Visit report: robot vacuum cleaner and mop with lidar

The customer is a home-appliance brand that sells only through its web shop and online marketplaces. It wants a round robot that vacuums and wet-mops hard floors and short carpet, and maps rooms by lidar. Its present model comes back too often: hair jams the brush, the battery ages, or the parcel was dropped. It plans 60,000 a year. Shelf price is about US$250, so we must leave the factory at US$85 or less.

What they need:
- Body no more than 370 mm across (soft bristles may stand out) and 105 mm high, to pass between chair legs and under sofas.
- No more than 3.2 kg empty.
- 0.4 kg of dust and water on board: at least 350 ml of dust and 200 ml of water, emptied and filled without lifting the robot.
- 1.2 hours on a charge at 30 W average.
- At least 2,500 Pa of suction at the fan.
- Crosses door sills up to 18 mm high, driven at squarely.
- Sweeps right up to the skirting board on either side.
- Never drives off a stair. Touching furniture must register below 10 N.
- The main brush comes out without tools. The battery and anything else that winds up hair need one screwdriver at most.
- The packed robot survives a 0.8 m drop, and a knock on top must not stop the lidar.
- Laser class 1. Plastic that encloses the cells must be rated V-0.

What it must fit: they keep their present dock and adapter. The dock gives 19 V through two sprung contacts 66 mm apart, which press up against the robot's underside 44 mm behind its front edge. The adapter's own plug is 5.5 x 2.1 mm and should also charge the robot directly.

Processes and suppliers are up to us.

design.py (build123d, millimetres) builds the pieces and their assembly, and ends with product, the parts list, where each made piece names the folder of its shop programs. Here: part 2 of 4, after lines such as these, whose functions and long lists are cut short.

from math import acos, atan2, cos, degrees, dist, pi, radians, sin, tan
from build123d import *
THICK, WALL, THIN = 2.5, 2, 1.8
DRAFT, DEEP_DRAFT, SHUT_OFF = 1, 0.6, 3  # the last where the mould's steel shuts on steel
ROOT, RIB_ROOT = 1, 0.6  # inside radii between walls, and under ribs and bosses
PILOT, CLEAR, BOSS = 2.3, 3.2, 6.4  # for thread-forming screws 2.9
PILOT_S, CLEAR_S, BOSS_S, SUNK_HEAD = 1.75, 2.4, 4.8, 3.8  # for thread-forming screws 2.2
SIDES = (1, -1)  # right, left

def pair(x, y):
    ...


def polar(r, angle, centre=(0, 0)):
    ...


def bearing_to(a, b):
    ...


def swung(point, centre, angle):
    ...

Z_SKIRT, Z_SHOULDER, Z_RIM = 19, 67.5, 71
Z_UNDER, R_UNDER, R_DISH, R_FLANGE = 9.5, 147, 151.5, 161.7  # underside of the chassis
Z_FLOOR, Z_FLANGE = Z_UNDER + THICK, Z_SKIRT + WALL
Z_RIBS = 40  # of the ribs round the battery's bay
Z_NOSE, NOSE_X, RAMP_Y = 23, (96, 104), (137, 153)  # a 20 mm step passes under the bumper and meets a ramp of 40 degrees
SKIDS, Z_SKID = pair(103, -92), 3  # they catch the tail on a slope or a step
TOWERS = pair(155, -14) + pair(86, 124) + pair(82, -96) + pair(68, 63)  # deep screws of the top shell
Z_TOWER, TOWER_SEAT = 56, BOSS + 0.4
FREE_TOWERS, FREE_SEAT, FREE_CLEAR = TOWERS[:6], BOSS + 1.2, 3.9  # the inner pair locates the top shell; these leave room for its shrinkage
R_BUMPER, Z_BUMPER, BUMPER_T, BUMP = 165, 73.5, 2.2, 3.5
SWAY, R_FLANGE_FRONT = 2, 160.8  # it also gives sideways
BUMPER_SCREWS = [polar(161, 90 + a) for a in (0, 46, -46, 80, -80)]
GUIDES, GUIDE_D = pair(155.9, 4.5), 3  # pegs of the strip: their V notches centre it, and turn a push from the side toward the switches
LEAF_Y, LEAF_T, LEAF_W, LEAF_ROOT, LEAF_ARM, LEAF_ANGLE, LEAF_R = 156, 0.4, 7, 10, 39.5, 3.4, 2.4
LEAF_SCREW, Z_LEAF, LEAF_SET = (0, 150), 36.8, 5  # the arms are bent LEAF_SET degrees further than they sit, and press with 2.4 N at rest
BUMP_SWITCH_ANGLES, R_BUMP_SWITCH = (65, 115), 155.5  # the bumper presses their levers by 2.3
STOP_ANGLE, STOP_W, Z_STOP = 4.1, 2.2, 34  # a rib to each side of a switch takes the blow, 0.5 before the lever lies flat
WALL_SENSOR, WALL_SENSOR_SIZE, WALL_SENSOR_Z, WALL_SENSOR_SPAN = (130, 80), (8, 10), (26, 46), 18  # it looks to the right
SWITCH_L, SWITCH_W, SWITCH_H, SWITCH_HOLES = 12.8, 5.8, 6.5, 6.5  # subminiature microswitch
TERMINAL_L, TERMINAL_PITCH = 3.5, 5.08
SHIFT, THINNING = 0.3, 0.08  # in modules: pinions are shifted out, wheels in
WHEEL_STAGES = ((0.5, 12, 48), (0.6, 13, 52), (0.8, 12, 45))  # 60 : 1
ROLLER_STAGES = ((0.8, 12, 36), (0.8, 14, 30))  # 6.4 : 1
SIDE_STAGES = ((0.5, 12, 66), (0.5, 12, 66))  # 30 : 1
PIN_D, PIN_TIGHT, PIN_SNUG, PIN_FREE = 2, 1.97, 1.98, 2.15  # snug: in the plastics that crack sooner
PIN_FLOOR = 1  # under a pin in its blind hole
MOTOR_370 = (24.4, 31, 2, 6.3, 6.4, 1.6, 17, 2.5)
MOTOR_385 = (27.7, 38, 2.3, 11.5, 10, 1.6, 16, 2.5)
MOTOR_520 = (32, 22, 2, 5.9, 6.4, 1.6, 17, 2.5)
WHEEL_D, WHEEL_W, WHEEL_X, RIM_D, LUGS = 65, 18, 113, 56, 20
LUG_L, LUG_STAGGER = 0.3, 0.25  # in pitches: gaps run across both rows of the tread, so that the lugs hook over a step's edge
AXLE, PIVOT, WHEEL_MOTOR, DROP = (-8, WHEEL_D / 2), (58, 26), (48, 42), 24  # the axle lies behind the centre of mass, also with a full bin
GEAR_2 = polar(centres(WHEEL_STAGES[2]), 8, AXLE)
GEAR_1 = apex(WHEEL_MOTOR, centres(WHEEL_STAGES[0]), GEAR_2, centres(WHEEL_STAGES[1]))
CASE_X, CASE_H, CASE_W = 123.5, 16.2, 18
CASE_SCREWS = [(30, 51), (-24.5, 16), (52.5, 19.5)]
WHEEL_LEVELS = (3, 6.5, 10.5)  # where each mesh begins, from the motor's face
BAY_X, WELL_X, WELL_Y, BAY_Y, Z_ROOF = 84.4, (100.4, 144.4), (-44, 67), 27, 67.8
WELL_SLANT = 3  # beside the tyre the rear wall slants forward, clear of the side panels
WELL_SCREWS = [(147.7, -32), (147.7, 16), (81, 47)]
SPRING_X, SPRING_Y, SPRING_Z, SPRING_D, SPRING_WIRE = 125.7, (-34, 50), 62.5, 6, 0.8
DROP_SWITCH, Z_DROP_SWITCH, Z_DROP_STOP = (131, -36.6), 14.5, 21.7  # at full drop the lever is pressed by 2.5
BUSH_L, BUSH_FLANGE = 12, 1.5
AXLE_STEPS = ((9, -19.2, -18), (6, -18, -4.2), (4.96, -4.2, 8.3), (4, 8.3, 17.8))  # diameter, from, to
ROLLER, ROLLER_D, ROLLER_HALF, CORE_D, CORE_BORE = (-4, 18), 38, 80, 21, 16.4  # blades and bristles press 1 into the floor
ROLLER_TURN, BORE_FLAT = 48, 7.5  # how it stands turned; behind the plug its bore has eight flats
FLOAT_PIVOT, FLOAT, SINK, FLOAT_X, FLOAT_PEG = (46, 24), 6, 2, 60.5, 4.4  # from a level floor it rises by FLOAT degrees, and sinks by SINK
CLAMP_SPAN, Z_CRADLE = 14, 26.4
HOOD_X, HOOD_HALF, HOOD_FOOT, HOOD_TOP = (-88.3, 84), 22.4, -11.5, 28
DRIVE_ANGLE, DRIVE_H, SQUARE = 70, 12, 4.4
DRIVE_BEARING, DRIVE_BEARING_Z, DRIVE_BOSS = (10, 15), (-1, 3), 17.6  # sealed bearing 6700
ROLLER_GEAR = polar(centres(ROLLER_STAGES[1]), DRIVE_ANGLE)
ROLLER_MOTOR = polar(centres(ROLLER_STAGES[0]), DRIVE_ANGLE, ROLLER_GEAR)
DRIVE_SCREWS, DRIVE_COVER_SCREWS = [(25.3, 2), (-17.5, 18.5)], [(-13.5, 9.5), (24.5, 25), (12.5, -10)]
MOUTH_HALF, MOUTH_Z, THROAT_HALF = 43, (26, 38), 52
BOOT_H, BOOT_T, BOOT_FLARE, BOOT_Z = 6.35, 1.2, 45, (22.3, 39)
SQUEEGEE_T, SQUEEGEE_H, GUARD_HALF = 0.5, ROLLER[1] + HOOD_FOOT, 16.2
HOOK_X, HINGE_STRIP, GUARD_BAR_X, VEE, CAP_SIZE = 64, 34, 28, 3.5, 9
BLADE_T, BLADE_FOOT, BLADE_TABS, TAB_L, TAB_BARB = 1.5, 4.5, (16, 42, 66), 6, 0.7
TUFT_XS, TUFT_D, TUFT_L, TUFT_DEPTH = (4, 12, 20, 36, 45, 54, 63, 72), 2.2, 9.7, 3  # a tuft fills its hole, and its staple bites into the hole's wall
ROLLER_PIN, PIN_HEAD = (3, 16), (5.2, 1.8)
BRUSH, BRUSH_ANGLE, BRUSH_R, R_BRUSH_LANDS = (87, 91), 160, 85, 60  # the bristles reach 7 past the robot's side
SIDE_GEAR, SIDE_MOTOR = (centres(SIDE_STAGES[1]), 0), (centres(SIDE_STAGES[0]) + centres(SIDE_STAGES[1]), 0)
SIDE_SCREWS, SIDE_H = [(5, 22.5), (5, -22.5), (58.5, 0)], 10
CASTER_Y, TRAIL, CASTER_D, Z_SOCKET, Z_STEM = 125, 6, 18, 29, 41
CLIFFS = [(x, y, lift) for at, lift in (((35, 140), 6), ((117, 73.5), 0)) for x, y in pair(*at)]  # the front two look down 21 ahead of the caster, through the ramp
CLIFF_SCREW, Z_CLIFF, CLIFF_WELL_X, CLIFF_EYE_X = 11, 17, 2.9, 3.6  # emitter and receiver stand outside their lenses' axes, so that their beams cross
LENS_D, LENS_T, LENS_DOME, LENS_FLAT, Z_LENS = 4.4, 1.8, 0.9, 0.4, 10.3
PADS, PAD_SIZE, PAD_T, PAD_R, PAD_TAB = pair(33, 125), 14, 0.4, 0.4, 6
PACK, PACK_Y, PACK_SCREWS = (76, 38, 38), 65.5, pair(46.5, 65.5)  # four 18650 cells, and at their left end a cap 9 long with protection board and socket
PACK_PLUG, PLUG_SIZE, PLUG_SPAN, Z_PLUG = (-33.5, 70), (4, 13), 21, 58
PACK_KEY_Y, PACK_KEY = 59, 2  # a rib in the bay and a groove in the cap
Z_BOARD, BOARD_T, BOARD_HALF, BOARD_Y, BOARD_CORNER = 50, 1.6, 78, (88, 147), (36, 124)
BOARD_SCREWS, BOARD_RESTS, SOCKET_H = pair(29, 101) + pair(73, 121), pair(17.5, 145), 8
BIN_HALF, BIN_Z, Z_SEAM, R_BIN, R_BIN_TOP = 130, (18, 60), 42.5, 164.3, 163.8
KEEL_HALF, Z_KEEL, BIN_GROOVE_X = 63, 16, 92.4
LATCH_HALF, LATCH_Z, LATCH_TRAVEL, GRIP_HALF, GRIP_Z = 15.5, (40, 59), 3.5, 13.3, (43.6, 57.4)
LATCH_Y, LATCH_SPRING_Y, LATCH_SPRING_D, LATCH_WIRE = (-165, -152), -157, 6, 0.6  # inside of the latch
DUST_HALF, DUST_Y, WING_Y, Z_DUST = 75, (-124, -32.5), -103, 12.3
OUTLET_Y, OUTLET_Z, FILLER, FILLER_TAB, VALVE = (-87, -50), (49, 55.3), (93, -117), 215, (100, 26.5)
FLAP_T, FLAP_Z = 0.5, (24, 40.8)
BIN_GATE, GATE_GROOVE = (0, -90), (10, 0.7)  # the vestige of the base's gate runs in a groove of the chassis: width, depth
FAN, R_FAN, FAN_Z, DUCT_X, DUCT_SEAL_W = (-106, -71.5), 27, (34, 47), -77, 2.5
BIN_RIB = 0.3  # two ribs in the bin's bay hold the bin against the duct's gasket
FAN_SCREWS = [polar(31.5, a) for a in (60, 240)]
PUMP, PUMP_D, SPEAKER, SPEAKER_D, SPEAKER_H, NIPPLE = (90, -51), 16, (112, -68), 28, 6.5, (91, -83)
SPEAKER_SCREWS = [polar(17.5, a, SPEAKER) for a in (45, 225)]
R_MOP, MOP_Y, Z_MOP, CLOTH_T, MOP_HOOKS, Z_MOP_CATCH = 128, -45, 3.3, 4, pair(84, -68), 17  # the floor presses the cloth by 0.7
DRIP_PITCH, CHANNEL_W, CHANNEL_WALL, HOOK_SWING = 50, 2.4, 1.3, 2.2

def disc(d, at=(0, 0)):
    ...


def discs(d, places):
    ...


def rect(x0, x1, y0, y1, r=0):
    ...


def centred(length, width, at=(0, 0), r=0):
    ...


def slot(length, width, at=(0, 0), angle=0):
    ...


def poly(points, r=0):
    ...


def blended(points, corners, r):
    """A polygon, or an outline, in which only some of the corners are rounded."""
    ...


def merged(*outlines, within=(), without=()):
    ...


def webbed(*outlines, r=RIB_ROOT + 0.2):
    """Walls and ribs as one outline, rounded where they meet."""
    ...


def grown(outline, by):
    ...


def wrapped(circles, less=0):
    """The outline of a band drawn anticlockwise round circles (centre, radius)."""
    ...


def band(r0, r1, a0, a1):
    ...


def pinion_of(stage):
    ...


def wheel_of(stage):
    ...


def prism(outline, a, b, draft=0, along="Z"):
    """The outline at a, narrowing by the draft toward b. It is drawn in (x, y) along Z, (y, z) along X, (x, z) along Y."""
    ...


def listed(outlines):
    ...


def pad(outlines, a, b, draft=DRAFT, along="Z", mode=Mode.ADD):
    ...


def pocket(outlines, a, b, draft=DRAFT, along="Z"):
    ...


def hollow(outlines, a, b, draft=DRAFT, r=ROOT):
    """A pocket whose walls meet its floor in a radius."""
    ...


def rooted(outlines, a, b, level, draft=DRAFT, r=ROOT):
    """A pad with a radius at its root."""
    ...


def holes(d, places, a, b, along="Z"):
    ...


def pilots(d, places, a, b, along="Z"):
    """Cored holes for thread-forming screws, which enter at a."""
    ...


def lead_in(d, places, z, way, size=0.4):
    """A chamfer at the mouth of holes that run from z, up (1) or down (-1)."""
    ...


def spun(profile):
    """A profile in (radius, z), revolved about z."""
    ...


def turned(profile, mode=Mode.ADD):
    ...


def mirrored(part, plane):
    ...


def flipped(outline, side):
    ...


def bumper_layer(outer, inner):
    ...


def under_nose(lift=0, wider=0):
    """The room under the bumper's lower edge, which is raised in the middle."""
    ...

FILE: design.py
def make_tank_valve():  # a bought grommet whose slit, left undrawn, shuts when the spigot leaves it
    with BuildPart() as p:
        turned([(2.8, 0.3), (5.3, 0.3), (5.3, 1.6), (4.3, 1.6), (4.3, 3.6), (4.7, 3.9), (3.2, 6), (3, 14), (1.7, 14), (1.7, 1.6)])
    return p.part


def make_dust_flap():
    with BuildPart() as p:
        pad(centred(2 * MOUTH_HALF + 4, FLAP_Z[1] - FLAP_Z[0], r=2), 0, FLAP_T, 0)
    return p.part


def well_outline(less=0):
    """Plan of the right wheel housing, with the bay of its motor."""
    (x0, x1), (y0, y1) = WELL_X, WELL_Y
    return poly([(x0 + less, y0 + less), (CASE_X, y0 + less), (x1 - less, y0 + WELL_SLANT + less), (x1 - less, y1 - less), (BAY_X + less, y1 - less), (BAY_X + less, BAY_Y + less), (x0 + less, BAY_Y + less)], 5 - less)


def brush_place(side):
    """A side drive stands on the floor of the chassis, with its motor inward."""
    return Pos(side * BRUSH[0], BRUSH[1], Z_FLOOR) * Rot(0, 0, 90 + side * (BRUSH_ANGLE - 90))


def on_brush(side, places):
    return [tuple((brush_place(side) * Pos(*at)).position)[:2] for at in places]


def bump_switch_place(angle):
    """A bumper switch lies on its side on the flange, with its lever outward."""
    return Plane((*polar(R_BUMP_SWITCH, angle), Z_NOSE + WALL + SWITCH_W / 2), x_dir=(*polar(1, angle + 90), 0), z_dir=(*polar(1, angle), 0)).location


def pack_cover_outline(more=0):
    return merged(centred(PACK[0] + 4.4 + 2 * more, PACK[1] + 4 + 2 * more, (0, PACK_Y), 3 + more), slot(2 * PACK_SCREWS[0][0] + 11 + 2 * more, 11 + 2 * more, (0, PACK_Y)))


def both_sides(places):
    return [(s * x, y) for s in SIDES for x, y in places]


CLAMP_SCREWS = both_sides([(FLOAT_X, FLOAT_PIVOT[0] + s * CLAMP_SPAN / 2) for s in SIDES])
FAN_POSTS = [(FAN[0] + x, FAN[1] + y) for x, y in FAN_SCREWS]
CLIFF_SCREWS = [(x - CLIFF_SCREW * x / abs(x), y, lift) for x, y, lift in CLIFFS]
CLIFF_WELLS = [(x + s * CLIFF_WELL_X, y, lift) for x, y, lift in CLIFFS for s in SIDES]
WALL_SENSOR_SCREWS = [(WALL_SENSOR[0], WALL_SENSOR[1] + s * WALL_SENSOR_SPAN / 2) for s in SIDES]


def cradle_notch(side):
    return prism(merged(disc(FLOAT_PEG + 0.3, FLOAT_PIVOT), centred(FLOAT_PEG + 0.3, 5, (FLOAT_PIVOT[0], FLOAT_PIVOT[1] + 2.5))), side * (FLOAT_X - 4), side * (FLOAT_X + 4), 0, "X")


PLUG_SCREWS = [(PACK_PLUG[0], PACK_PLUG[1] + s * PLUG_SPAN / 2) for s in SIDES]


def dish_radius(z, depth=0):
    return R_UNDER - depth + (R_DISH - R_UNDER) * (z - Z_UNDER) / (Z_SKIRT - Z_UNDER)


def dish(depth=0, floor=0):
    """All that lies inside the chassis' sloping side, to a depth under its outer face."""
    corner = (dish_radius(floor, depth), floor)
    return spun(blended([(0, floor), corner, (dish_radius(Z_SOCKET, depth), Z_SOCKET), (0, Z_SOCKET)], [corner], ROOT))


def under_flange():
    """The room outside the sloping side, which meets the flange in a radius."""
    room = (under_nose(0, SWAY) - dish()).solid()
    return room.fillet(ROOT, [edge for edge in room.edges() if (at := edge @ 0.5).Z > Z_UNDER and dist((at.X, at.Y), (0, 0)) < dish_radius(at.Z) + 0.01 and edge.length > 5 and edge.geom_type != GeomType.LINE])


def under_ramp(lift=0, back=0):
    return prism(poly([(RAMP_Y[0] - back, Z_UNDER - 1), (RAMP_Y[0] - back, Z_UNDER + lift), (RAMP_Y[1] - back, Z_NOSE + lift), (190, Z_NOSE + lift), (190, Z_UNDER - 1)]), -66, 66, 0, "X")


def bumper_stops():
    """Ribs whose outer faces are the bumper's inner face at full travel."""
    plans = [rect(R_DISH + 1.2, R_BUMPER, -STOP_W / 2, STOP_W / 2).rotate(Axis.Z, a + s * STOP_ANGLE) for a in BUMP_SWITCH_ANGLES for s in SIDES]
    return [prism(plan, Z_NOSE + 0.3, Z_STOP, DEEP_DRAFT) - bumper_layer(-5, BUMPER_T) for plan in plans]


def guide_notch():
    """The right one. Its flanks of 45 degrees meet where the peg rests."""
    (x, y), aside, back = (GUIDES[0][0], GUIDES[0][1] + BUMP), SWAY + 0.3, BUMP + 0.8
    return wrapped([(at, GUIDE_D / 2) for at in ((x, y), (x - aside, y - aside), (x - aside, y - back), (x + back, y - back))])


def bin_rib(y):
    """On the right wall of the bin's bay, across from the duct, with a ramp at each end."""
    half = [(-BIN_RIB, 1), (BIN_RIB, 4), (1.5, 4)]
    return poly([(DUST_HALF + 0.2 + u, y + s * v) for s in SIDES for u, v in half[::s]])


def make_chassis():
    foot, well_screws = Z_FLOOR - 1, both_sides(WELL_SCREWS)
    onward = lambda outlines, a, b: pad([grown(outline, (foot - a) * tan(radians(DEEP_DRAFT))) for outline in listed(outlines)], a, b, DEEP_DRAFT)  # walls that rise on above their ribs
    pack_bay, cross_wall = centred(PACK[0] + 5.4, PACK[1] + 5, (0, PACK_Y), 3), centred(2 * FLOAT_X - 24, 2.2, (0, BAY_Y + 2))
    side_screws = [at for s in SIDES for at in on_brush(s, SIDE_SCREWS)]
    switch_pegs = [tuple((bump_switch_place(a) * Pos(s * SWITCH_HOLES / 2, 0, 1.8)).position)[:2] for a in BUMP_SWITCH_ANGLES for s in SIDES]
    with BuildPart() as p:
        pad(disc(2 * R_FLANGE), Z_UNDER, Z_NOSE + WALL, 0)
        pocket(merged(rect(-180, 180, -1, 180), without=[disc(2 * R_FLANGE_FRONT)]), Z_UNDER, Z_NOSE + WALL, 0)
        add(under_nose(WALL, SWAY), mode=Mode.INTERSECT)
        add(dish(2.3, Z_FLOOR) - under_ramp(WALL, 1.2), mode=Mode.SUBTRACT)
        # seats of the wheel housings, walls of the bin's bay, sockets of the battery and the caster
        bay = merged(rect(DUST_HALF + 0.2, DUST_HALF + 2.8, WING_Y + 0.1, DUST_Y[1] - 2), rect(DUST_HALF + 0.2, 116, WING_Y + 0.1, WING_Y + 2.6))
        bay = blended(bay, [(DUST_HALF + 0.2, WING_Y + 0.1)], ROOT + 0.5)
        rooted([flipped(well_outline(-0.2), s) for s in SIDES], foot, Z_FLANGE, Z_FLOOR)
        corner = webbed(bay, merged(disc(11, TOWERS[4]), rect(DUST_HALF + 2, TOWERS[4][0], WING_Y + 2, TOWERS[4][1])))
        rooted([flipped(corner, s) for s in SIDES], foot, Z_TOWER + 1, Z_FLOOR, DEEP_DRAFT, RIB_ROOT)
        onward([flipped(bay, s) for s in SIDES], Z_TOWER + 1, BIN_Z[1])
        pad([bin_rib(y) for y in OUTLET_Y], foot, Z_SEAM, DEEP_DRAFT)
        pocket(rect(-DUST_HALF + 2, -DUST_HALF - 5, OUTLET_Y[0] - 5.5, OUTLET_Y[1] + 5.5), BIN_Z[1] + 1, FAN_Z[1] - 4)  # for the duct
        rooted(webbed(band(14.3, 16.7, -145, 145), *(rect(15.5, R_FAN - 1, -1, 1).rotate(Axis.Z, a) for a in (-120, -50, 90, 135))).moved(Pos(*FAN)), foot, FAN_Z[0] - 1, Z_FLOOR, DEEP_DRAFT, RIB_ROOT)  # round the fan's motor
        pad(pack_cover_outline(2.4), foot, Z_FLOOR + WALL, 0)
        ribs = [*(rect(x - 1, x + 1, BAY_Y + 2, PACK_Y - 20) for x in (-28, 0, 28)), *(rect(s * 37, s * 64, TOWERS[-1][1] - 1, TOWERS[-1][1] + 1) for s in SIDES)]
        rooted(webbed(pack_bay, cross_wall, *ribs), foot, Z_RIBS, Z_FLOOR, DEEP_DRAFT, RIB_ROOT)
        onward(pack_bay, Z_RIBS, Z_FLOOR + PACK[2] + 3)
        onward(cross_wall, Z_RIBS, Z_RIBS + 4)
        rooted(disc(42, (0, CASTER_Y)), foot, Z_SOCKET + WALL, Z_FLOOR)
        # towers, posts and bosses
        rooted(discs(11, TOWERS[:4] + TOWERS[6:]), foot, Z_TOWER + 1, Z_FLOOR, DEEP_DRAFT)
        rooted(discs(10.4, well_screws), foot, Z_FLANGE, Z_FLOOR, r=RIB_ROOT)
        rooted(discs(7.2, BOARD_SCREWS), foot, Z_BOARD, Z_FLOOR, DEEP_DRAFT)
        rooted(discs(7.2, FAN_POSTS), foot, FAN_Z[1] - WALL, Z_FLOOR, DEEP_DRAFT)
        pad(discs(3.6, BOARD_RESTS), foot, Z_BOARD, DEEP_DRAFT)
        pad(discs(BOSS, side_screws), foot, Z_FLOOR + SIDE_H)
        pad(discs(BOSS_S, PACK_SCREWS), foot, Z_FLOOR + 9.2)
        pad(discs(BOSS_S, PLUG_SCREWS), Z_FLOOR + PACK[2] + 2, Z_PLUG)
        pad([centred(2.6, 12.2 + HOOK_SWING, (x + 0.8 * x / abs(x), y - HOOK_SWING / 2)) for x, y in MOP_HOOKS], foot, Z_MOP_CATCH)
        for (x, y, lift), screw in zip(CLIFFS, CLIFF_SCREWS):
            pad([slot(14, 8, (x, y)), disc(BOSS_S, screw[:2])], foot, Z_CLIFF + lift)
        pad(discs(BOSS_S + 0.3, WALL_SENSOR_SCREWS), foot, WALL_SENSOR_Z[0], DEEP_DRAFT)
        pad(discs(BOSS_S, SPEAKER_SCREWS), foot, Z_FLOOR + SPEAKER_H - 1)
        pad([disc(BOSS + 0.4, LEAF_SCREW)], foot, Z_LEAF, DEEP_DRAFT)
        pad([disc(8.4, (0, CASTER_Y))], Z_SOCKET + 1, Z_STEM)
        rooted([merged(centred(3, CLAMP_SPAN, (s * FLOAT_X, FLOAT_PIVOT[0])), *discs(BOSS, [at for at in CLAMP_SCREWS if at[0] * s > 0])) for s in SIDES], foot, Z_CRADLE, Z_FLOOR, DEEP_DRAFT, RIB_ROOT)
        rooted([disc(PUMP_D + 3.4, PUMP), disc(3.8, NIPPLE)], foot, Z_FLOOR + 9, Z_FLOOR, r=RIB_ROOT)
        pad([centred(14, 1.8, (VALVE[0], WING_Y + 5.5))], foot, VALVE[1] + 5, DEEP_DRAFT)
        # front wall, with the two ribs on which the leaf spring bears
        rooted(band(R_DISH + 1.1, R_DISH + 3.3, 69, 111), Z_FLANGE - 1, Z_LEAF - 1, Z_NOSE + WALL, r=RIB_ROOT - 0.1)
        rooted([band(R_DISH + 1, R_DISH + 3.5, a, b) for a, b in ((38, 61), (119, 151))], Z_FLANGE - 1, Z_TOWER - 1, Z_FLANGE, DEEP_DRAFT, RIB_ROOT)
        add(bumper_stops())
        pad([rect(s * (LEAF_ROOT - 2.5), s * (LEAF_ROOT - 0.5), R_DISH + 2, LEAF_Y + 0.1) for s in SIDES], Z_FLANGE - 1, Z_LEAF - 2, 0.5)
        pad(discs(1.9, switch_pegs), Z_NOSE + WALL, Z_NOSE + WALL + 4, 0)
        pad([flipped(merged(disc(10, at), within=[rect(at[0] + (1 if at[0] > BAY_X else -9), at[0] + (9 if at[0] > BAY_X else -1), -99, 99)], without=[disc(BOSS + 0.4, at)]), s) for at in WELL_SCREWS for s in SIDES], Z_FLANGE, Z_FLANGE + 1, 0)
        # ribs from the battery's bay to the caster's socket
        rooted([rect(s * 12, s * 13.8, PACK_Y + 20, CASTER_Y - 15.5) for s in SIDES], foot, Z_SOCKET, Z_FLOOR, DEEP_DRAFT, RIB_ROOT)
        # hollows from above
        hollow([flipped(well_outline(WALL), s) for s in SIDES], Z_FLANGE, Z_FLOOR)
        # a drop switch stands on two ledges, with its terminals in a trough between them
        pad([flipped(centred(SWITCH_L + 2.8, SWITCH_W + 3.4, DROP_SWITCH), s) for s in SIDES], Z_FLOOR, Z_DROP_SWITCH + 2.5, DEEP_DRAFT)
        pocket([flipped(centred(SWITCH_L + 0.2, SWITCH_W + 0.2, DROP_SWITCH), s) for s in SIDES], Z_DROP_SWITCH + 2.5, Z_DROP_SWITCH, 0)
        pocket([flipped(centred(SWITCH_L - 0.6, 3.6, DROP_SWITCH), s) for s in SIDES], Z_DROP_SWITCH, Z_DROP_SWITCH - TERMINAL_L - 0.1, DEEP_DRAFT)
        pad([rect(s * 132, s * 141, DROP_SWITCH[1] + 3.4, DROP_SWITCH[1] + 5.8) for s in SIDES], foot, Z_DROP_STOP)
        pocket([rect(s * (DROP_SWITCH[0] - 2), s * (DROP_SWITCH[0] + 2), WELL_Y[0] - 1.6, DROP_SWITCH[1]) for s in SIDES], Z_FLANGE, Z_FLOOR)  # for its lead
        pocket([centred(5, 12, (VALVE[0], WING_Y + 3))], BIN_Z[1] + 1, VALVE[1] - 2.1, DEEP_DRAFT)
        add([cradle_notch(s) for s in SIDES], mode=Mode.SUBTRACT)
        hollow(disc(PUMP_D + 0.25, PUMP), Z_FLOOR + 9, Z_FLOOR, DEEP_DRAFT, RIB_ROOT)
        holes(TOWER_SEAT, TOWERS, Z_TOWER + 1, Z_TOWER)
        holes(FREE_SEAT, FREE_TOWERS, Z_TOWER + 1, Z_TOWER)
        for places, top, depth in ((BOARD_SCREWS, Z_BOARD, 16), (FAN_POSTS, FAN_Z[1] - WALL, 11), (side_screws, Z_FLOOR + SIDE_H, 10), (CLAMP_SCREWS, Z_CRADLE, 14), ([LEAF_SCREW], Z_LEAF, 13)):
            pilots(PILOT, places, top, top - depth)
        pocket([centred(2.9, 8.6 + HOOK_SWING, (x - 1.2 * x / abs(x), y - HOOK_SWING / 2)) for x, y in MOP_HOOKS], Z_MOP_CATCH, Z_UNDER, DEEP_DRAFT)  # the hooks swing back as the mop is peeled off
        pilots(PILOT_S, PLUG_SCREWS, Z_PLUG, Z_PLUG - 5.6)
        pilots(PILOT_S, WALL_SENSOR_SCREWS, WALL_SENSOR_Z[0], WALL_SENSOR_Z[0] - 5.4)
        for x, y, lift in CLIFF_SCREWS:
            pilots(PILOT_S, [(x, y)], Z_CLIFF + lift, Z_UNDER + 1.6 + lift)
        for x, y, lift in CLIFF_WELLS:  # emitter and receiver have a well each, with the black wall between them down to the underside
            pocket(disc(LENS_D + 0.4, (x, y)), Z_CLIFF + lift, Z_LENS + lift, DEEP_DRAFT)
            pocket(disc(LENS_D - 0.8, (x, y)), Z_UNDER, Z_LENS + lift, DEEP_DRAFT)
        pilots(PILOT_S, SPEAKER_SCREWS, Z_FLOOR + SPEAKER_H - 1, Z_UNDER + 1.6)
        # hollows from below
        add([under_flange(), under_ramp()], mode=Mode.SUBTRACT)
        pocket(discs(7.6, TOWERS), Z_UNDER, Z_TOWER - WALL, DEEP_DRAFT)
        pocket(discs(6.6, well_screws), Z_UNDER, Z_SKIRT)
        pocket(discs(3.8, BOARD_SCREWS + FAN_POSTS), Z_UNDER, 32.5, DEEP_DRAFT)
        pocket(pack_cover_outline(0.2), Z_UNDER, Z_FLOOR, 0)
        hollow(centred(PACK[0] + 1.8, PACK[1] + 1.4, (0, PACK_Y), 1.5), Z_FLOOR, Z_FLOOR + PACK[2] + 1, DEEP_DRAFT, RIB_ROOT)
        pad(centred(2 * PACK_KEY + 1, PACK_KEY, (-PACK[0] / 2 - 0.5, PACK_KEY_Y)), Z_FLOOR + PACK[2] + 1.5, Z_FLOOR + 4, DEEP_DRAFT)
        hollow(disc(38.4, (0, CASTER_Y)), Z_UNDER, Z_SOCKET)
        holes(CLEAR, TOWERS + well_screws, Z_UNDER, Z_TOWER)
        holes(FREE_CLEAR, FREE_TOWERS, Z_TOWER - WALL, Z_TOWER)
        pilots(PILOT_S, PACK_SCREWS, Z_FLOOR, Z_FLOOR + 7.7)
        holes(4.15, [(0, CASTER_Y)], Z_SOCKET, Z_STEM)
        pocket(centred(PLUG_SIZE[0] + 0.6, PLUG_SIZE[1] + 0.6, PACK_PLUG), Z_FLOOR + PACK[2], Z_TOWER, 0)
        holes(1.6, [NIPPLE], Z_UNDER, Z_FLANGE)
        holes(BOSS_S + 0.2, SKIDS, Z_UNDER, Z_UNDER + 0.8)
        holes(CLEAR_S, SKIDS, Z_UNDER, Z_FLOOR)
        # openings in the floor and the flange
        rear, step, front = WELL_Y[0] + 2.4, DROP_SWITCH[1] + 6.2, AXLE[0] + 40
        wheel_way = poly([(WELL_X[0] + 2.4, rear), (122.9, rear), (122.9, step), (WELL_X[1] - 2.3, step), (WELL_X[1] - 2.3, WELL_Y[1] - 5), (WELL_X[1] - 5, WELL_Y[1] - 2.3), (122.9, WELL_Y[1] - 2.3), (122.9, front), (WELL_X[0] + 2.4, front)], 1)
        pocket([flipped(wheel_way, s) for s in SIDES], Z_FLANGE, Z_UNDER, 0)
        pocket(merged(rect(HOOD_X[0] - 8, HOOD_X[1] + 16, DUST_Y[1] + 0.5, ROLLER[0] + 27.5, 2), rect(HOOD_X[1] - 6, HOOD_X[1] + 4, 0, ROLLER[0] + 30, 1)), Z_FLOOR + ROOT, Z_UNDER, 0)
        pocket(slot(BIN_GATE[1] - DUST_Y[0] + 2 * GATE_GROOVE[0], GATE_GROOVE[0], (BIN_GATE[0], (BIN_GATE[1] + DUST_Y[0]) / 2), 90), Z_FLOOR, Z_FLOOR - GATE_GROOVE[1], 45)
        pocket(merged(rect(-180, 180, -180, WING_Y + 0.1), without=[rect(-DUST_HALF - 0.2, DUST_HALF + 0.2, DUST_Y[0], 0, 4)]), Z_NOSE + WALL, Z_UNDER, 0)
        pocket([slot(30, BOSS_S + 2 * SWAY + 0.6, (x, y + 12), 90) for x, y in BUMPER_SCREWS] + [flipped(guide_notch(), s) for s in SIDES], Z_NOSE + WALL, Z_SKIRT, 0)
        pocket([centred(PAD_TAB + 0.4, 1.3, (x, y + s * (PAD_SIZE / 2 - PAD_R + 0.65))) for x, y in PADS for s in SIDES]
               + discs(12.2, pair(*BRUSH))
               + [slot(length, 1.8, (SPEAKER[0], SPEAKER[1] + 4.5 * k)) for k, length in ((-2, 9), (-1, 18), (0, 20), (1, 18), (2, 9))], Z_FLOOR, Z_UNDER, 0)
    return p.part


def make_tail_skid():
    with BuildPart() as p:
        turned([(0, Z_SKID), (3, Z_SKID), (7.4, Z_UNDER - 0.5), (7.4, Z_UNDER), (5.6, Z_UNDER), (3.2, Z_SKID + 3.2), (BOSS_S / 2 + 0.1, Z_SKID + 3.2), (BOSS_S / 2, Z_UNDER + 0.8), (0, Z_UNDER + 0.8)])
        pilots(PILOT_S, [(0, 0)], Z_UNDER + 0.8, Z_SKID + THIN)
    return p.part


def make_battery_cover():
    with BuildPart() as p:
        pad(pack_cover_outline(), Z_UNDER, Z_FLOOR, 0)
        holes(CLEAR_S, PACK_SCREWS, Z_UNDER, Z_FLOOR)
    return p.part


def make_battery_pad():
    with BuildPart() as p:
        pad(centred(PACK[0] - 10, PACK[1] - 6, r=3), 0, 1.5, 0)
    return p.part


def pad_section(folded):
    """Half the section of a charge pad. Its tab goes up through the floor and is folded over on it."""
    half, outer, rise = PAD_SIZE / 2 - PAD_R, PAD_R + PAD_T, THICK - PAD_R
    corner = lambda z, up: merged(disc(2 * outer, (half, z)), within=[rect(half, half + 2, z, z + 2 * up)], without=[disc(2 * PAD_R, (half, z))])
    leg = [rect(half + PAD_R, half + outer, PAD_R, rise), corner(rise, 1), rect(half - 3, half, THICK, THICK + PAD_T)]
    return merged(corner(PAD_R, -1), *(leg if folded else [rect(half + PAD_R, half + outer, PAD_R, rise + pi / 2 * (PAD_R + PAD_T / 2) + 3)]))


def make_charge_pad(folded=True):
    with BuildPart() as p:
        pad(centred(PAD_SIZE, PAD_SIZE - 2 * PAD_R - 2, r=1), -PAD_T, 0, 0)
        pad(centred(PAD_TAB, PAD_SIZE - 2 * PAD_R), -PAD_T, 0, 0)
        pad([flipped(pad_section(folded), s) for s in SIDES], -PAD_TAB / 2, PAD_TAB / 2, 0, "X")
    return p.part


def make_cliff_lens():
    r = LENS_D / 2
    with BuildPart() as p:
        with BuildSketch(Plane.XZ):
            with BuildLine():
                Polyline((0, LENS_T + LENS_DOME), (0, 0), (r - 0.2, 0), (r, 0.2), (r, LENS_T), (r - 0.2, LENS_T))
                TangentArc((0, LENS_T + LENS_DOME), (r - 0.2, LENS_T), tangent=(1, 0))
            make_face()
        revolve(axis=Axis.Z)
        pocket(rect(-r, r, r - LENS_FLAT, r + 1), 0, LENS_T + LENS_DOME, 0)  # flat for the gate
    return p.part


# ======== Gears
def motor_pinion(stage, width, shaft):
    with BuildPart() as p:
        pad(pinion_of(stage), 0, width, 0)
        holes(shaft - 0.05, [(0, 0)], 0, width)
        lead_in(shaft, [(0, 0)], 0, 1, 0.3)
    return p.part


def wheel_root(stage):
    return stage[0] * (stage[2] / 2 - 1.25 - SHIFT)


def compound_gear(meshes, drives, width, height):
    """A wheel from z = 0, and on it the pinion of the next stage."""
    root = wheel_root(meshes)
    with BuildPart() as p:
        pad(wheel_of(meshes), 0, width, 0)
        pad(pinion_of(drives), width, height, 0)
        turned([(3, 0), (3.3, width - THIN), (root - 2.1, width - THIN), (root - 1.8, 0)], Mode.SUBTRACT)
        holes(PIN_FREE, [(0, 0)], 0, height)
    return p.part


def make_motor_pinion():
    return motor_pinion(WHEEL_STAGES[0], 3.6, MOTOR_370[2])


def make_first_gear():
    return compound_gear(*WHEEL_STAGES[:2], 3, 7.3)


def make_second_gear():
    return compound_gear(*WHEEL_STAGES[1:], 3.5, 9.2)

def make_axle_gear():
    with BuildPart() as p:
        pad(wheel_of(WHEEL_STAGES[2]), 0, 5, 0)
        turned([(3.9, 5), (4.2, 2), (14.4, 2), (14.7, 5)], Mode.SUBTRACT)
        pad(disc(7.8), 0, AXLE_STEPS[3][1] - WHEEL_LEVELS[2], 0)
        holes(AXLE_STEPS[3][0] - 0.06, [(0, 0)], -3, 5)
        lead_in(AXLE_STEPS[3][0], [(0, 0)], AXLE_STEPS[3][1] - WHEEL_LEVELS[2], 1, 0.3)
    return p.part


def make_roller_pinion():
    return motor_pinion(ROLLER_STAGES[0], 4.4, MOTOR_385[2])


def make_roller_gear():
    return compound_gear(*ROLLER_STAGES, 4, 8.7)


def make_roller_drive_gear():
    with BuildPart() as p:
        pad(wheel_of(ROLLER_STAGES[1]), 2.1, 6.1, 0)
        turned([(0, 2.1), (0, 4.1), (9.1, 4.1), (9.2, 2.1)], Mode.SUBTRACT)  # room for the bearing's boss
        pad(disc(DRIVE_BEARING[0] + 1.4), 4.1, DRIVE_BEARING_Z[1], 0)
        pad(disc(DRIVE_BEARING[0] + 0.04), DRIVE_BEARING_Z[1], -2, 0)
        pad(disc(4.2), 6.1, DRIVE_H - 0.2)
        pad(disc(3), DRIVE_H - 0.2, DRIVE_H + 1.6, 0)
        pocket(centred(SQUARE + 0.3, SQUARE + 0.3), -2, 4)
        lead_in(SQUARE + 0.6, [(0, 0)], -2, 1)
    return p.part


def make_side_gear():
    return compound_gear(*SIDE_STAGES, 3, 7.1)


def make_brush_gear():
    with BuildPart() as p:
        pad(wheel_of(SIDE_STAGES[1]), 1.9, 5.4, 0)
        turned([(3.6, 5.4), (3.9, 3.7), (13.6, 3.7), (13.9, 5.4)], Mode.SUBTRACT)
        pad(disc(7.2), 1.9, -2.3, 0)
        pad(centred(5, 5, r=0.6), -2.3, -5.7)
        pad(disc(4), 5.4, SIDE_H - 0.2)
        pad(disc(3), SIDE_H - 0.2, SIDE_H + 1.6, 0)
        pilots(PILOT_S, [(0, 0)], -5.7, 8)
    return p.part


# ======== Wheel module: case and cover lie in (y, z), with their own z pointing outboard
CASE_RING = [(AXLE, 21.2), (CASE_SCREWS[1], 4), (AXLE, 21.2), (CASE_SCREWS[2], 4), (PIVOT, 5.5), (WHEEL_MOTOR, 14)]
WHEEL_MOTOR_TURN, CASE_INBOARD = bearing_to(WHEEL_MOTOR, GEAR_1) + 90, BAY_X + WALL + 0.3 - CASE_X


def motor_holes(motor, at, turn):
    return [polar(motor[6] / 2, turn + a, at) for a in (0, 180)]


def motor_seat(motor, at, turn, a, b):
    holes(motor[4] + 0.15, [at], a, b)
    holes(motor[7] + 0.25, motor_holes(motor, at, turn), a, b)


def pivot_bore():
    """The arm bears on its pin at the inboard end of this bore, and in the cover."""
    return spun([(0, CASE_INBOARD), (2.08, CASE_INBOARD), (2.08, CASE_INBOARD + 3), (2.55, CASE_H), (0, CASE_H)]).moved(Pos(*PIVOT))


def make_wheel_case_right():
    with BuildPart() as p:
        pad(wrapped(CASE_RING), 0, CASE_H, DEEP_DRAFT)
        pad(poly([(SPRING_Y[1], 54), (SPRING_Y[1] + 8, 50), (SPRING_Y[1] + 6, SPRING_Z + 3), (SPRING_Y[1], SPRING_Z + 3)], 1), 0, 4)  # eye of the spring
        hollow(wrapped(CASE_RING, 1.7), CASE_H, THIN, DEEP_DRAFT)
        pad(discs(5.4, CASE_SCREWS) + [disc(8, PIVOT)], THIN, CASE_H, DEEP_DRAFT)
        rooted(disc(8, PIVOT), 0, CASE_INBOARD, 0, DEEP_DRAFT)
        rooted(disc(13, AXLE), THIN, BUSH_L - 4 - BUSH_FLANGE, THIN)
        rooted(disc(13, AXLE), 0, -4, 0)
        pad(disc(5, GEAR_1), THIN, WHEEL_LEVELS[0] - 0.15, 0)
        pad(disc(5, GEAR_2), THIN, WHEEL_LEVELS[1] - 0.15)
        holes(8.8, CASE_SCREWS, CASE_H, CASE_H - THIN)
        pilots(PILOT_S, CASE_SCREWS, CASE_H - THIN, THIN)
        holes(PIN_SNUG, [GEAR_1, GEAR_2], PIN_FLOOR, CASE_H)
        holes(7.95, [AXLE], -4, 8)
        lead_in(8, [AXLE], BUSH_L - 4 - BUSH_FLANGE, -1)
        add(pivot_bore(), mode=Mode.SUBTRACT)
        holes(2.2, [(SPRING_Y[1] + 3, SPRING_Z)], 0, 4)
        motor_seat(MOTOR_370, WHEEL_MOTOR, WHEEL_MOTOR_TURN, 0, THIN)
    return p.part


def make_wheel_case_left():
    return mirrored(make_wheel_case_right(), Plane.XY)


def make_wheel_cover_right():
    # the finger is laid out as it lies on its stop at full drop
    tip, root = DROP_SWITCH[1] - 0.4, AXLE[0] - 16
    finger = lambda *points: poly([swung(at, PIVOT, -DROP) for at in points])
    outline = wrapped(CASE_RING, 0.2)
    with BuildPart() as p:
        pad(merged(outline, finger((tip, Z_DROP_STOP), (root + 3, Z_DROP_STOP - 6), (root + 21, Z_DROP_STOP + 1), (root, Z_DROP_STOP + 6), (tip, Z_DROP_STOP + 3)), without=[finger((tip - 1, Z_DROP_STOP), (tip - 1, 10), (root - 3, 10), (root - 3, Z_DROP_STOP))]), CASE_H, CASE_W, 0)
        pad(finger((tip, Z_DROP_STOP), (root - 3, Z_DROP_STOP), (root - 3, Z_DROP_STOP + 2), (tip, Z_DROP_STOP + 2)), CASE_H, 9)
        pad([merged(disc(8.5, at), within=[wrapped(CASE_RING, 0.5)]) for at in CASE_SCREWS], CASE_H, CASE_H - THIN)
        pad(disc(5.8, GEAR_1), CASE_H, WHEEL_LEVELS[2])
        pad([disc(5, GEAR_2), disc(7, AXLE)], CASE_H, CASE_H - 0.35, 0)
        pad(disc(7, PIVOT), CASE_W, CASE_W + 0.6, 0)
        holes(4.7, CASE_SCREWS, CASE_W, CASE_H - 0.2)
        holes(CLEAR_S, CASE_SCREWS, CASE_W, 0)
        holes(PIN_SNUG, [GEAR_1, GEAR_2], CASE_W - PIN_FLOOR + 0.1, 0)
        holes(4.15, [AXLE, PIVOT], CASE_W + 1, 0)
    return p.part


def make_wheel_cover_left():
    return mirrored(make_wheel_cover_right(), Plane.XY)


def spring_slot():
    return prism(rect(SPRING_X - 3.8, SPRING_X + 3.8, WELL_Y[0] - 3, SPRING_Y[1] + 7, 1), Z_ROOF + 1, SPRING_Z + 1)


def lead_notch():
    return prism(rect(BAY_X - 3, BAY_X + 5, WHEEL_MOTOR[0] - 15, WHEEL_MOTOR[0] + 6, 2), Z_ROOF + 1, WHEEL_MOTOR[1] - 1, SHUT_OFF)


def pivot_holes():
    return [prism(disc(3.95, PIVOT), 170, WELL_X[1] - 3, 0, "X"), prism(disc(3.95, PIVOT), 60, BAY_X + 3, 0, "X")]


def make_wheel_housing_right():
    (centre, radius), (motor, small) = CASE_RING[0], CASE_RING[-1]
    normal = radians(bearing_to(centre, motor) + degrees(acos((radius - small) / dist(centre, motor))))
    stop_y = 12
    stop_z = centre[1] + (radius - 0.1 - (stop_y - centre[0]) * cos(normal)) / sin(normal)
    with BuildPart() as p:
        pad(well_outline(), Z_FLANGE, Z_ROOF, DEEP_DRAFT)
        pad([wrapped([(at, BOSS / 2), ((at[0] + (-2 if at[0] > BAY_X else 2), at[1]), BOSS / 2 - 0.2)]) for at in WELL_SCREWS], Z_FLANGE, Z_FLANGE + 11)
        hollow(well_outline(WALL), Z_FLANGE, Z_ROOF - THIN, DEEP_DRAFT)
        pad(rect(SPRING_X + 5, WELL_X[1] - 1, stop_y - THIN, stop_y + 0.1), Z_ROOF - 1, stop_z, DEEP_DRAFT)  # takes the robot's weight
        pad(rect(SPRING_X - 3.2, SPRING_X + 3.2, WELL_Y[0] + 2, SPRING_Y[0], 0.5), SPRING_Z - 1, SPRING_Z + 1, 0)  # eye of the spring
        add([spring_slot(), lead_notch(), *pivot_holes()], mode=Mode.SUBTRACT)
        holes(2.2, [(SPRING_X, SPRING_Y[0] - 2.8)], SPRING_Z - 1, SPRING_Z + 1)
        pilots(PILOT, WELL_SCREWS, Z_FLANGE, Z_FLANGE + 9.3)
        lead_in(PILOT, WELL_SCREWS, Z_FLANGE, 1)
    return p.part


def make_wheel_housing_left():
    return mirrored(make_wheel_housing_right(), Plane.YZ)


def hub_envelope():
    half, r = WHEEL_W / 2, RIM_D / 2
    return [(0, -half), (r - 0.2, -half), (r, -1.2), (r + 1, -1), (r + 1, 1), (r, 1.2), (r - 0.2, half), (0, half)]


def make_wheel_hub():
    half, inner, shift = WHEEL_W / 2, RIM_D / 2 - WALL, CASE_X - WHEEL_X
    near, far = AXLE_STEPS[1][1] + shift, AXLE_STEPS[1][2] + shift
    with BuildPart() as p:
        turned(hub_envelope())
        turned([(0, -half), (inner + 0.2, -half), (inner, -1), (5, -1), (4.8, near), (0, near)], Mode.SUBTRACT)
        turned([(0, half), (inner + 0.2, half), (inner, 1), (9, 1), (8.8, half - 0.5), (7.4, half - 0.5), (7.2, 1), (5, 1), (4.8, far), (0, far)], Mode.SUBTRACT)  # with the dust lip
        pad([rect(4, inner + 1, -0.8, 0.8).rotate(Axis.Z, a) for a in range(0, 360, 60)], -1, near + 0.5)
        pocket([band(12, inner - 2.5, a + 12, a + 48) for a in range(0, 360, 60)], -1, 1, 0)
        holes(AXLE_STEPS[1][0] - 0.06, [(0, 0)], -half, half)
        lead_in(AXLE_STEPS[1][0], [(0, 0)], near, 1)
    return p.part


def make_tyre():
    half, base, pitch = WHEEL_W / 2, WHEEL_D / 2 - 1.8, 360 / LUGS
    with BuildPart() as p:
        for s in SIDES:
            lugs = [band(base - 1, WHEEL_D / 2, a - LUG_L * pitch / 2, a + LUG_L * pitch / 2) for a in (pitch * (k + (s < 0) * LUG_STAGGER) for k in range(LUGS))]
            pad(merged(disc(2 * base), *lugs), 0, s * half, DEEP_DRAFT)
        turned(hub_envelope(), Mode.SUBTRACT)
    return p.part


def stepped(steps):
    """The profile of a headed pin, from its steps (diameter, from, to), with a lead-in at the tip."""
    corners = [(d / 2, z) for d, *ends in steps for z in ends]
    (r, tip), start = corners.pop(), steps[0][1]
    return [(0, start), *corners, (r, tip - 0.4), (r - 0.4, tip), (0, tip)]


def make_axle():
    with BuildPart() as p:
        turned(stepped(AXLE_STEPS))
    return p.part


def coil(outer, wire, length):
    with BuildPart() as p:
        pad(disc(outer), 0, length, 0)
        holes(outer - 2 * wire, [(0, 0)], 0, length)
    return p.part


def make_suspension_spring():
    return coil(SPRING_D, SPRING_WIRE, SPRING_Y[1] - SPRING_Y[0])


def make_latch_spring():
    return coil(LATCH_SPRING_D, LATCH_WIRE, LATCH_Z[0] - Z_KEEL - THIN)


# ======== Main roller, built about its axis, which lies along x
FLOAT_AT = (FLOAT_PIVOT[0] - ROLLER[0], FLOAT_PIVOT[1] - ROLLER[1])
ARM_STOP = [swung((HOOD_HALF + y, Z_FLOOR - ROLLER[1]), FLOAT_AT, -SINK) for y in (4, 11)]  # lies on the chassis' floor when the roller has sunk
ARM_UNDERSIDE = [(HOOD_HALF - 1, HOOD_FOOT), (HOOD_HALF + 1.5, HOOD_FOOT), *ARM_STOP, (FLOAT_AT[0] - 4, FLOAT_AT[1]), (FLOAT_AT[0] + 9, FLOAT_AT[1])]
Z_CATCH, CORE_END, CAP_X = -2, -78.8, (-90, -81.2)


def hood_section(less=0):
    r = HOOD_HALF - 0.3 - less
    return merged(merged(disc(2 * r), within=[rect(-30, 30, 0, 30)]), poly([(-r, 0), (-r - 0.3, HOOD_FOOT), (r + 0.3, HOOD_FOOT), (r, 0)]))


def hood_mouth():
    return prism(rect(-MOUTH_HALF, MOUTH_HALF, MOUTH_Z[0] - ROLLER[1], MOUTH_Z[1] - ROLLER[1], 3), -50, 2.5 - HOOD_HALF, 0, "Y")


def cap_slot():
    half = CAP_SIZE / 2
    return prism(poly([(-half - 0.3, HOOD_FOOT), (half + 0.3, HOOD_FOOT), (half + 0.05, half + 0.05), (-half - 0.05, half + 0.05)]), HOOD_X[0] - 20, HOOD_X[0] + 3, 0, "X")


def hood_end():
    """The flat face, pilot bore and screw holes for the drive."""
    with BuildPart() as p:
        pad(rect(-45, 45, -30, 45), HOOD_X[1], HOOD_X[1] + 30, 0, "X")
        pad(disc(DRIVE_BOSS + 0.2), HOOD_X[1], HOOD_X[1] - 3, 0, "X")
        pad(discs(PILOT_S, DRIVE_SCREWS), HOOD_X[1], HOOD_X[1] - 5.2, 0, "X")
    return p.part.solid()


def make_roller_hood():
    (x0, x1), wide = HOOD_X, THROAT_HALF
    with BuildPart() as p:
        pad(hood_section(), x0, x1 + 1, 0, "X")
        pad(rect(x0, 120, -40, 40), HOOD_FOOT, 30, DEEP_DRAFT, mode=Mode.INTERSECT)
        pad(rect(-wide, wide, -HOOD_HALF - 0.6, 0, 2), HOOD_FOOT, HOOD_TOP)
        fillet([edge for edge in p.edges().filter_by(Axis.X) if abs(edge.center().Z - HOOD_HALF) < 1 and abs(edge.center().X) < 1], ROOT)
        pad([centred(10, 2.4, (x, s * (HOOD_HALF - 0.1))) for x, _ in pair(HOOK_X, 0) for s in SIDES], HOOD_FOOT, Z_CATCH)
        for y, z in DRIVE_SCREWS:
            pad(rect(x1 - 4.3, x1 + 1, y - 3.4, y + 3.2), HOOD_FOOT, z + 3, DEEP_DRAFT)
        for s in SIDES:
            arm = prism(rect(s * (FLOAT_X - 6.6), s * (FLOAT_X - 3.1), HOOD_HALF - 4, FLOAT_AT[0] + 4), HOOD_FOOT, FLOAT_AT[1] + 5, DEEP_DRAFT)
            add(arm - prism(poly([*ARM_UNDERSIDE[1:], (FLOAT_AT[0] + 9, HOOD_FOOT)]), -90, 90, 0, "X"))
            pad(disc(FLOAT_PEG, FLOAT_AT), s * (FLOAT_X - 6), s * (FLOAT_X + 3), 0, "X")
        room = (prism(hood_section(THIN), x0, x1, 0, "X") & prism(rect(x0 + WALL, x1 - 1.8, -40, 40), HOOD_FOOT, 30, DEEP_DRAFT)).solid()
        add(room.fillet(ROOT, [edge for edge in room.edges() if abs(edge.center().X) > wide and edge.center().Z > HOOD_FOOT + 1]), mode=Mode.SUBTRACT)
        hollow(rect(THIN - wide, wide - THIN, 1.2 - HOOD_HALF, -THIN, ROOT + 0.8), HOOD_FOOT, HOOD_TOP - THIN)
        add([hood_mouth(), cap_slot(), hood_end()], mode=Mode.SUBTRACT)
    return p.part


def boot_outline(more=0):
    return rect(-MOUTH_HALF - 1.5 - more, MOUTH_HALF + 1.5 + more, BOOT_Z[0] - MOUTH_Z[0] - more, BOOT_Z[1] - MOUTH_Z[0] + 0.5 + more, 4.5 + more)


def make_mouth_boot():
    """A thin flared lip, which wipes on the bin lightly enough to let the roller float."""
    spread = (BOOT_H - 1) * tan(radians(BOOT_FLARE))
    with BuildPart() as p:
        pad(boot_outline(BOOT_T), 0, 1, 0)
        pad(boot_outline(BOOT_T + spread), BOOT_H, 1, BOOT_FLARE)
        pocket(boot_outline(spread), BOOT_H, 1, BOOT_FLARE)
        pocket(rect(-MOUTH_HALF, MOUTH_HALF, 0, MOUTH_Z[1] - MOUTH_Z[0], 3), 0, 1, 0)
    return p.part


def squeegee_corners():
    """Its upper edge is notched for the guard's bars."""
    half = [(ROLLER_HALF - 0.5, 0), (ROLLER_HALF - 0.5, SQUEEGEE_H), *((GUARD_BAR_X + dx, SQUEEGEE_H - dz) for dx, dz in ((1.2, 0), (1.2, 2.2), (-1.2, 2.2), (-1.2, 0)))]
    return half + [(-x, z) for x, z in half[::-1]]


def make_squeegee():
    with BuildPart() as p:
        pad(poly(squeegee_corners()), 0, SQUEEGEE_T, 0)
    return p.part


def make_pivot_clamp():
    with BuildPart() as p:
        pad(slot(CLAMP_SPAN + BOSS, BOSS - 0.4, angle=90), 0, WALL, 0)
        holes(CLEAR, [(0, s * CLAMP_SPAN / 2) for s in SIDES], 0, WALL)
    return p.part


DRIVE_RING = [((0, 0), 15), (ROLLER_GEAR, 17.3), (ROLLER_MOTOR, 13.9), (ROLLER_GEAR, 17.3)]


def drive_outline(less=0):
    return merged(wrapped(DRIVE_RING, less), *discs(5.6 - 2 * less, DRIVE_COVER_SCREWS))


def make_roller_case():
    with BuildPart() as p:
        pad(drive_outline(), 0, DRIVE_H, DEEP_DRAFT)
        pad([wrapped([(at, 3), (polar(6, bearing_to((0, 0), at) * 0.5 + 35, (0, 6)), 7)]) for at in DRIVE_SCREWS], 0, THIN, 0)
        pocket(merged(wrapped(DRIVE_RING, 1.6), without=discs(4.6, DRIVE_COVER_SCREWS)), DRIVE_H, THIN, DEEP_DRAFT)
        pad(disc(DRIVE_BOSS), 0, -2, 0)
        pad(disc(DRIVE_BOSS), 0, DRIVE_BEARING_Z[1], 0)
        holes(DRIVE_BEARING[1] - 0.06, [(0, 0)], *DRIVE_BEARING_Z)
        holes(DRIVE_BEARING[1] - 1.6, [(0, 0)], DRIVE_BEARING_Z[0] - 0.2, 0)
        holes(DRIVE_BEARING[0] + 0.6, [(0, 0)], -2, 0)  # a lip keeps hair from the bearing's seal
        holes(PIN_TIGHT, [ROLLER_GEAR], 0, THIN)
        holes(CLEAR_S, DRIVE_SCREWS, 0, THIN)
        pilots(PILOT_S, DRIVE_COVER_SCREWS, DRIVE_H, THIN)
        motor_seat(MOTOR_385, ROLLER_MOTOR, DRIVE_ANGLE + 90, 0, THIN)
    return p.part


def make_roller_cover():
    with BuildPart() as p:
        pad(drive_outline(0.1), DRIVE_H, DRIVE_H + THIN, 0)
        pad(disc(5.6, ROLLER_GEAR), DRIVE_H, DRIVE_H - 1.15, 0)
        pad(disc(4.6, ROLLER_GEAR), DRIVE_H + THIN, DRIVE_H + 2.1 + PIN_FLOOR)
        holes(PIN_TIGHT, [ROLLER_GEAR], 0, DRIVE_H + 2.1)
        holes(3.15, [(0, 0)], 0, DRIVE_H + THIN)
        holes(CLEAR_S, DRIVE_COVER_SCREWS, 0, DRIVE_H + THIN)
    return p.part


BLADE_HALF, R_GROOVE = 77.5, CORE_D / 2 - 1


def vee_y(x):
    return VEE * (1 - 2 * abs(x) / BLADE_HALF)


def vee_plan(width, more=0):
    middle = [(x, vee_y(x)) for x in (-BLADE_HALF - more, 0, BLADE_HALF + more)]
    return poly([(x, y - width / 2) for x, y in middle] + [(x, y + width / 2) for x, y in middle[::-1]])


def vee(width, reach, more=0):
    """A V-shaped row that stands on the floor of its groove, toward +z."""
    return prism(vee_plan(width, more), 0, 25) & prism(merged(disc(2 * reach), without=[disc(2 * R_GROOVE)]), -90, 90, 0, "X")


def tab_plans(play=0):
    return [merged(vee_plan(BLADE_T + play), within=[centred(TAB_L + play, 20, (s * x, 0))]) for x in BLADE_TABS for s in SIDES]


# where the floor of each tuft's hole lies, so that all tips reach the roller's diameter
TUFTS = [Rot(a, 0, 0) * Pos(s * x, vee_y(x), ((ROLLER_D / 2) ** 2 - vee_y(x) ** 2) ** 0.5 - TUFT_L) for a in (90, 270) for x in TUFT_XS for s in SIDES]


def core_bore():
    flats = poly([polar(BORE_FLAT / cos(pi / 8), 45 * k + 22.5) for k in range(8)], 2.5)
    return prism(disc(CORE_BORE), CORE_END - 30, CORE_END + 6, 0, "X").fuse(prism(flats, CORE_END + 6, ROLLER_HALF - 2.2, DEEP_DRAFT, "X"))


def make_roller_core():
    with BuildPart() as p:
        pad(disc(CORE_D), CORE_END, ROLLER_HALF, 0, "X")
        pad(disc(9), ROLLER_HALF, HOOD_X[1] - 2.3, 0, "X")
        pad(centred(SQUARE, SQUARE, r=0.8), ROLLER_HALF, HOOD_X[1] + 3.5, 0, "X")
        add([prism(disc(TUFT_D + 2.6), -1, TUFT_DEPTH, DRAFT).moved(place) for place in TUFTS])
        add([prism(disc(TUFT_D - 0.04), 0, TUFT_DEPTH).moved(place) for place in TUFTS], mode=Mode.SUBTRACT)
        add(core_bore(), mode=Mode.SUBTRACT)
        for a in (0, 180):  # a groove for the blade's foot, and windows for its tabs
            add(vee(BLADE_FOOT + 0.1, 13, 0.1).rotate(Axis.X, a), mode=Mode.SUBTRACT)
            add([prism(plan, 3, CORE_D).rotate(Axis.X, a) for plan in tab_plans(0.1)], mode=Mode.SUBTRACT)
    return p.part


def make_roller_blade():
    """Its wide foot lies in the core's groove, and barbed tabs are pulled through the core's wall."""
    with BuildPart() as p:
        add([vee(BLADE_T, ROLLER_D / 2), vee(BLADE_FOOT, CORE_D / 2)])
        pocket([centred(4.5, 20, at) for at in pair(GUARD_BAR_X, 0)], 25, -HOOD_FOOT - 0.6, 0)
        for plan in tab_plans():
            x, half = plan.center().X, TAB_L / 2
            wall = BORE_FLAT - (x - CORE_END - 6) * tan(radians(DEEP_DRAFT))
            barb = [(half + TAB_BARB, wall + 1), (half + TAB_BARB, wall - 0.9), (half - 1, wall - 3)]
            pad(plan, CORE_D / 2, wall - 1, 0)
            add(prism(poly([(x + s * dx, z) for s in SIDES for dx, z in barb[::s]]), -10, 10, 0, "Y") & prism(vee_plan(BLADE_T), 0, 25) & core_bore())
    return p.part


def make_roller_tuft():
    with BuildPart() as p:
        turned([(0, 0), (TUFT_D / 2, 0), (TUFT_D / 2, TUFT_DEPTH), (1.8, TUFT_L - 0.4), (0, TUFT_L)])
    return p.part


def make_roller_plug():
    r = CORE_BORE / 2 - 0.04
    with BuildPart() as p:
        turned([(1.47, -1.2), (CORE_D / 2, -1.2), (CORE_D / 2, 0), (r, 0), (r, 4.2), (r - 0.5, 5), (r - 1.6, 5), (r - 1.8, 0.6), (3.3, 0.6), (3.1, 6), (1.47, 6)])
    return p.part


def make_felt_washer():
    with BuildPart() as p:
        pad(disc(CAP_SIZE + 0.1), 0, 1, 0)
        holes(3, [(0, 0)], 0, 1)
    return p.part


def make_bearing_cap():
    with BuildPart() as p:
        pad(centred(CAP_SIZE, CAP_SIZE, r=1.5), 0, CAP_X[1] - CAP_X[0], DEEP_DRAFT)
        holes(3.15, [(0, 0)], 0, 10)
        holes(PIN_HEAD[0] + 0.5, [(0, 0)], 0, PIN_HEAD[1] + 0.4)  # the pin's head keeps the cap on the roller
        lead_in(3.15, [(0, 0)], CAP_X[1] - CAP_X[0], -1)
    return p.part


def hook_flanks(root, catch, half):
    """All that lies between a hook's leaning flanks, half to each side at its root."""
    lean = tan(radians(SHUT_OFF))
    return prism(poly([(s * (half - (z - root) * lean), z) for s in SIDES for z in (root - 4, catch + 4)[::s]]), -5, 5, 0, "Y")


def snap_hook(root, catch, slope=0.9, half=4.2):
    """An arm that stands at root, with a barb toward +y. Its underside slopes by 45 degrees from catch, so that a hand pulls it off, or is square."""
    foot = catch - 0.2 if slope else catch + 0.05
    side = poly([(-0.15, root), (0, foot), (0.9, foot + slope), (0.9, catch + 1), (-0.3, catch + 3.1), (-1.1, catch + 3.1), (-1.55, root)])
    return prism(side, -10, 10, 0, "X") & hook_flanks(root, catch, half)


def hook_window(root, catch, slope=0.9, half=4.2):
    """The room of the steel that forms the barb's underside through the plate. It leans on all three sides on which it shuts."""
    foot = catch - 0.2 if slope else catch + 0.05
    side = poly([(-0.15 * (foot - root + 4) / (foot - root), root - 4), (0.9 + (foot + slope - root + 4) * tan(radians(SHUT_OFF)), root - 4), (0.9, foot + slope), (0, foot)])
    return prism(side, -10, 10, 0, "X") & hook_flanks(root, catch, half)


GUARD_HOOKS = [Pos(x, -s * (HOOD_HALF + 1.15)) * Rot(0, 0, 90 - 90 * s) for x, _ in pair(HOOK_X, 0) for s in SIDES]


def make_roller_guard():
    under, half = HOOD_FOOT - WALL, HOOD_HALF + 3.8
    with BuildPart() as p:
        pad(poly([(-half, HOOD_FOOT), (1 - half, under), (half - 3, under), (half, HOOD_FOOT - 0.8), (half, HOOD_FOOT)]), HOOD_X[0] - 3.9, HOOD_X[1] - 0.2, 0, "X")
        pad(rect(1 - ROLLER_HALF, ROLLER_HALF - 1, -GUARD_HALF - 1.5, -GUARD_HALF), under, under - 0.9, 0)  # backs the squeegee
        pocket(rect(-ROLLER_HALF, ROLLER_HALF, -GUARD_HALF, GUARD_HALF, 0.4), under, HOOD_FOOT, 0)
        pad([centred(1.6, 2 * GUARD_HALF + 1, at) for at in pair(GUARD_BAR_X, 0)], under, HOOD_FOOT, 0)
        pad([rect(HOOD_X[0] + 0.2, HOOD_X[0] + 2, 0.1 - CAP_SIZE / 2, CAP_SIZE / 2 - 0.1)], HOOD_FOOT, -CAP_SIZE / 2 - 0.05)
        pad([rect(CAP_X[0] - 1.9, CAP_X[0] - 0.05, -4, 4)], HOOD_FOOT, 1, DEEP_DRAFT)
        pad([centred(1.4, 6, (x, s * 14)) for x in (HOOD_X[0] + WALL + 0.85, HOOD_X[1] - THIN - 0.85) for s in SIDES], HOOD_FOOT, HOOD_FOOT + 3)  # lugs inside the hood's end walls
        # two runners carry the float's weight on the floor, and set how deep the roller sweeps
        sole = [(-8, -ROLLER[1]), (-12, -ROLLER[1])]
        runner = prism(blended([(16, under), *sole, (-20, under)], sole, 4), -90, 90, 0, "X")
        add([runner & prism(rect(s * (ROLLER_HALF + 0.6), s * (ROLLER_HALF + 3.4), -25, 25), under, -ROLLER[1] - 1, DRAFT) for s in SIDES])
        # Four square barbs lock it. The rear two stand on strips that twist when a finger pushes the tabs under them forward.
        add([snap_hook(HOOD_FOOT, Z_CATCH, 0).moved(place) for place in GUARD_HOOKS])
        pad([rect(x - 6, x + 6, 1 - half, 2.5 - half) for x, _ in pair(HOOK_X, 0)], under, under - 2.8, 0)
        add([hook_window(HOOD_FOOT, Z_CATCH, 0).moved(place) for place in GUARD_HOOKS], mode=Mode.SUBTRACT)
        pocket([centred(HINGE_STRIP, 1.2, at) for at in pair(HOOK_X, -HOOD_HALF - 0.3)], under, HOOD_FOOT, 0)
    return p.part


# ======== Side brushes
SIDE_RING = [((0, 0), 19.2), (SIDE_GEAR, 19.2), (SIDE_MOTOR, 13.4), (SIDE_GEAR, 19.2)]


def make_side_case():
    with BuildPart() as p:
        pad(wrapped(SIDE_RING), SIDE_H, 0)
        pocket(wrapped(SIDE_RING, 1.6), SIDE_H, 1.65)
        pad(disc(12), 0, -WALL, 0)
        holes(7.35, [(0, 0)], -WALL, 2)
        holes(PIN_TIGHT, [SIDE_GEAR], 0, 2)
    return p.part


def make_side_cover():
    with BuildPart() as p:
        pad(merged(wrapped(SIDE_RING), *(wrapped([(at, 3.3), (polar(9, bearing_to(at, (min(at[0], SIDE_MOTOR[0]), 0)), at), 6)]) for at in SIDE_SCREWS)), SIDE_H, SIDE_H + THIN, 0)
        pad(merged(wrapped(SIDE_RING, 1.75), within=[rect(-30, SIDE_MOTOR[0] - 4, -30, 30)], without=[wrapped(SIDE_RING, 2.75)]), SIDE_H, SIDE_H - 0.8, 0)
        pad(disc(5.6, SIDE_GEAR), SIDE_H, SIDE_H - 0.95, 0)
        pad(disc(4.6, SIDE_GEAR), SIDE_H + THIN, SIDE_H + 2.1 + PIN_FLOOR)
        holes(PIN_TIGHT, [SIDE_GEAR], 0, SIDE_H + 2.1)
        holes(3.15, [(0, 0)], 0, SIDE_H + THIN)
        holes(CLEAR, SIDE_SCREWS, 0, SIDE_H + THIN)
        motor_seat(MOTOR_520, SIDE_MOTOR, 90, SIDE_H, SIDE_H + THIN)
    return p.part


BRUSH_ARMS, Z_HUB = (60, 180, 300), 8.9
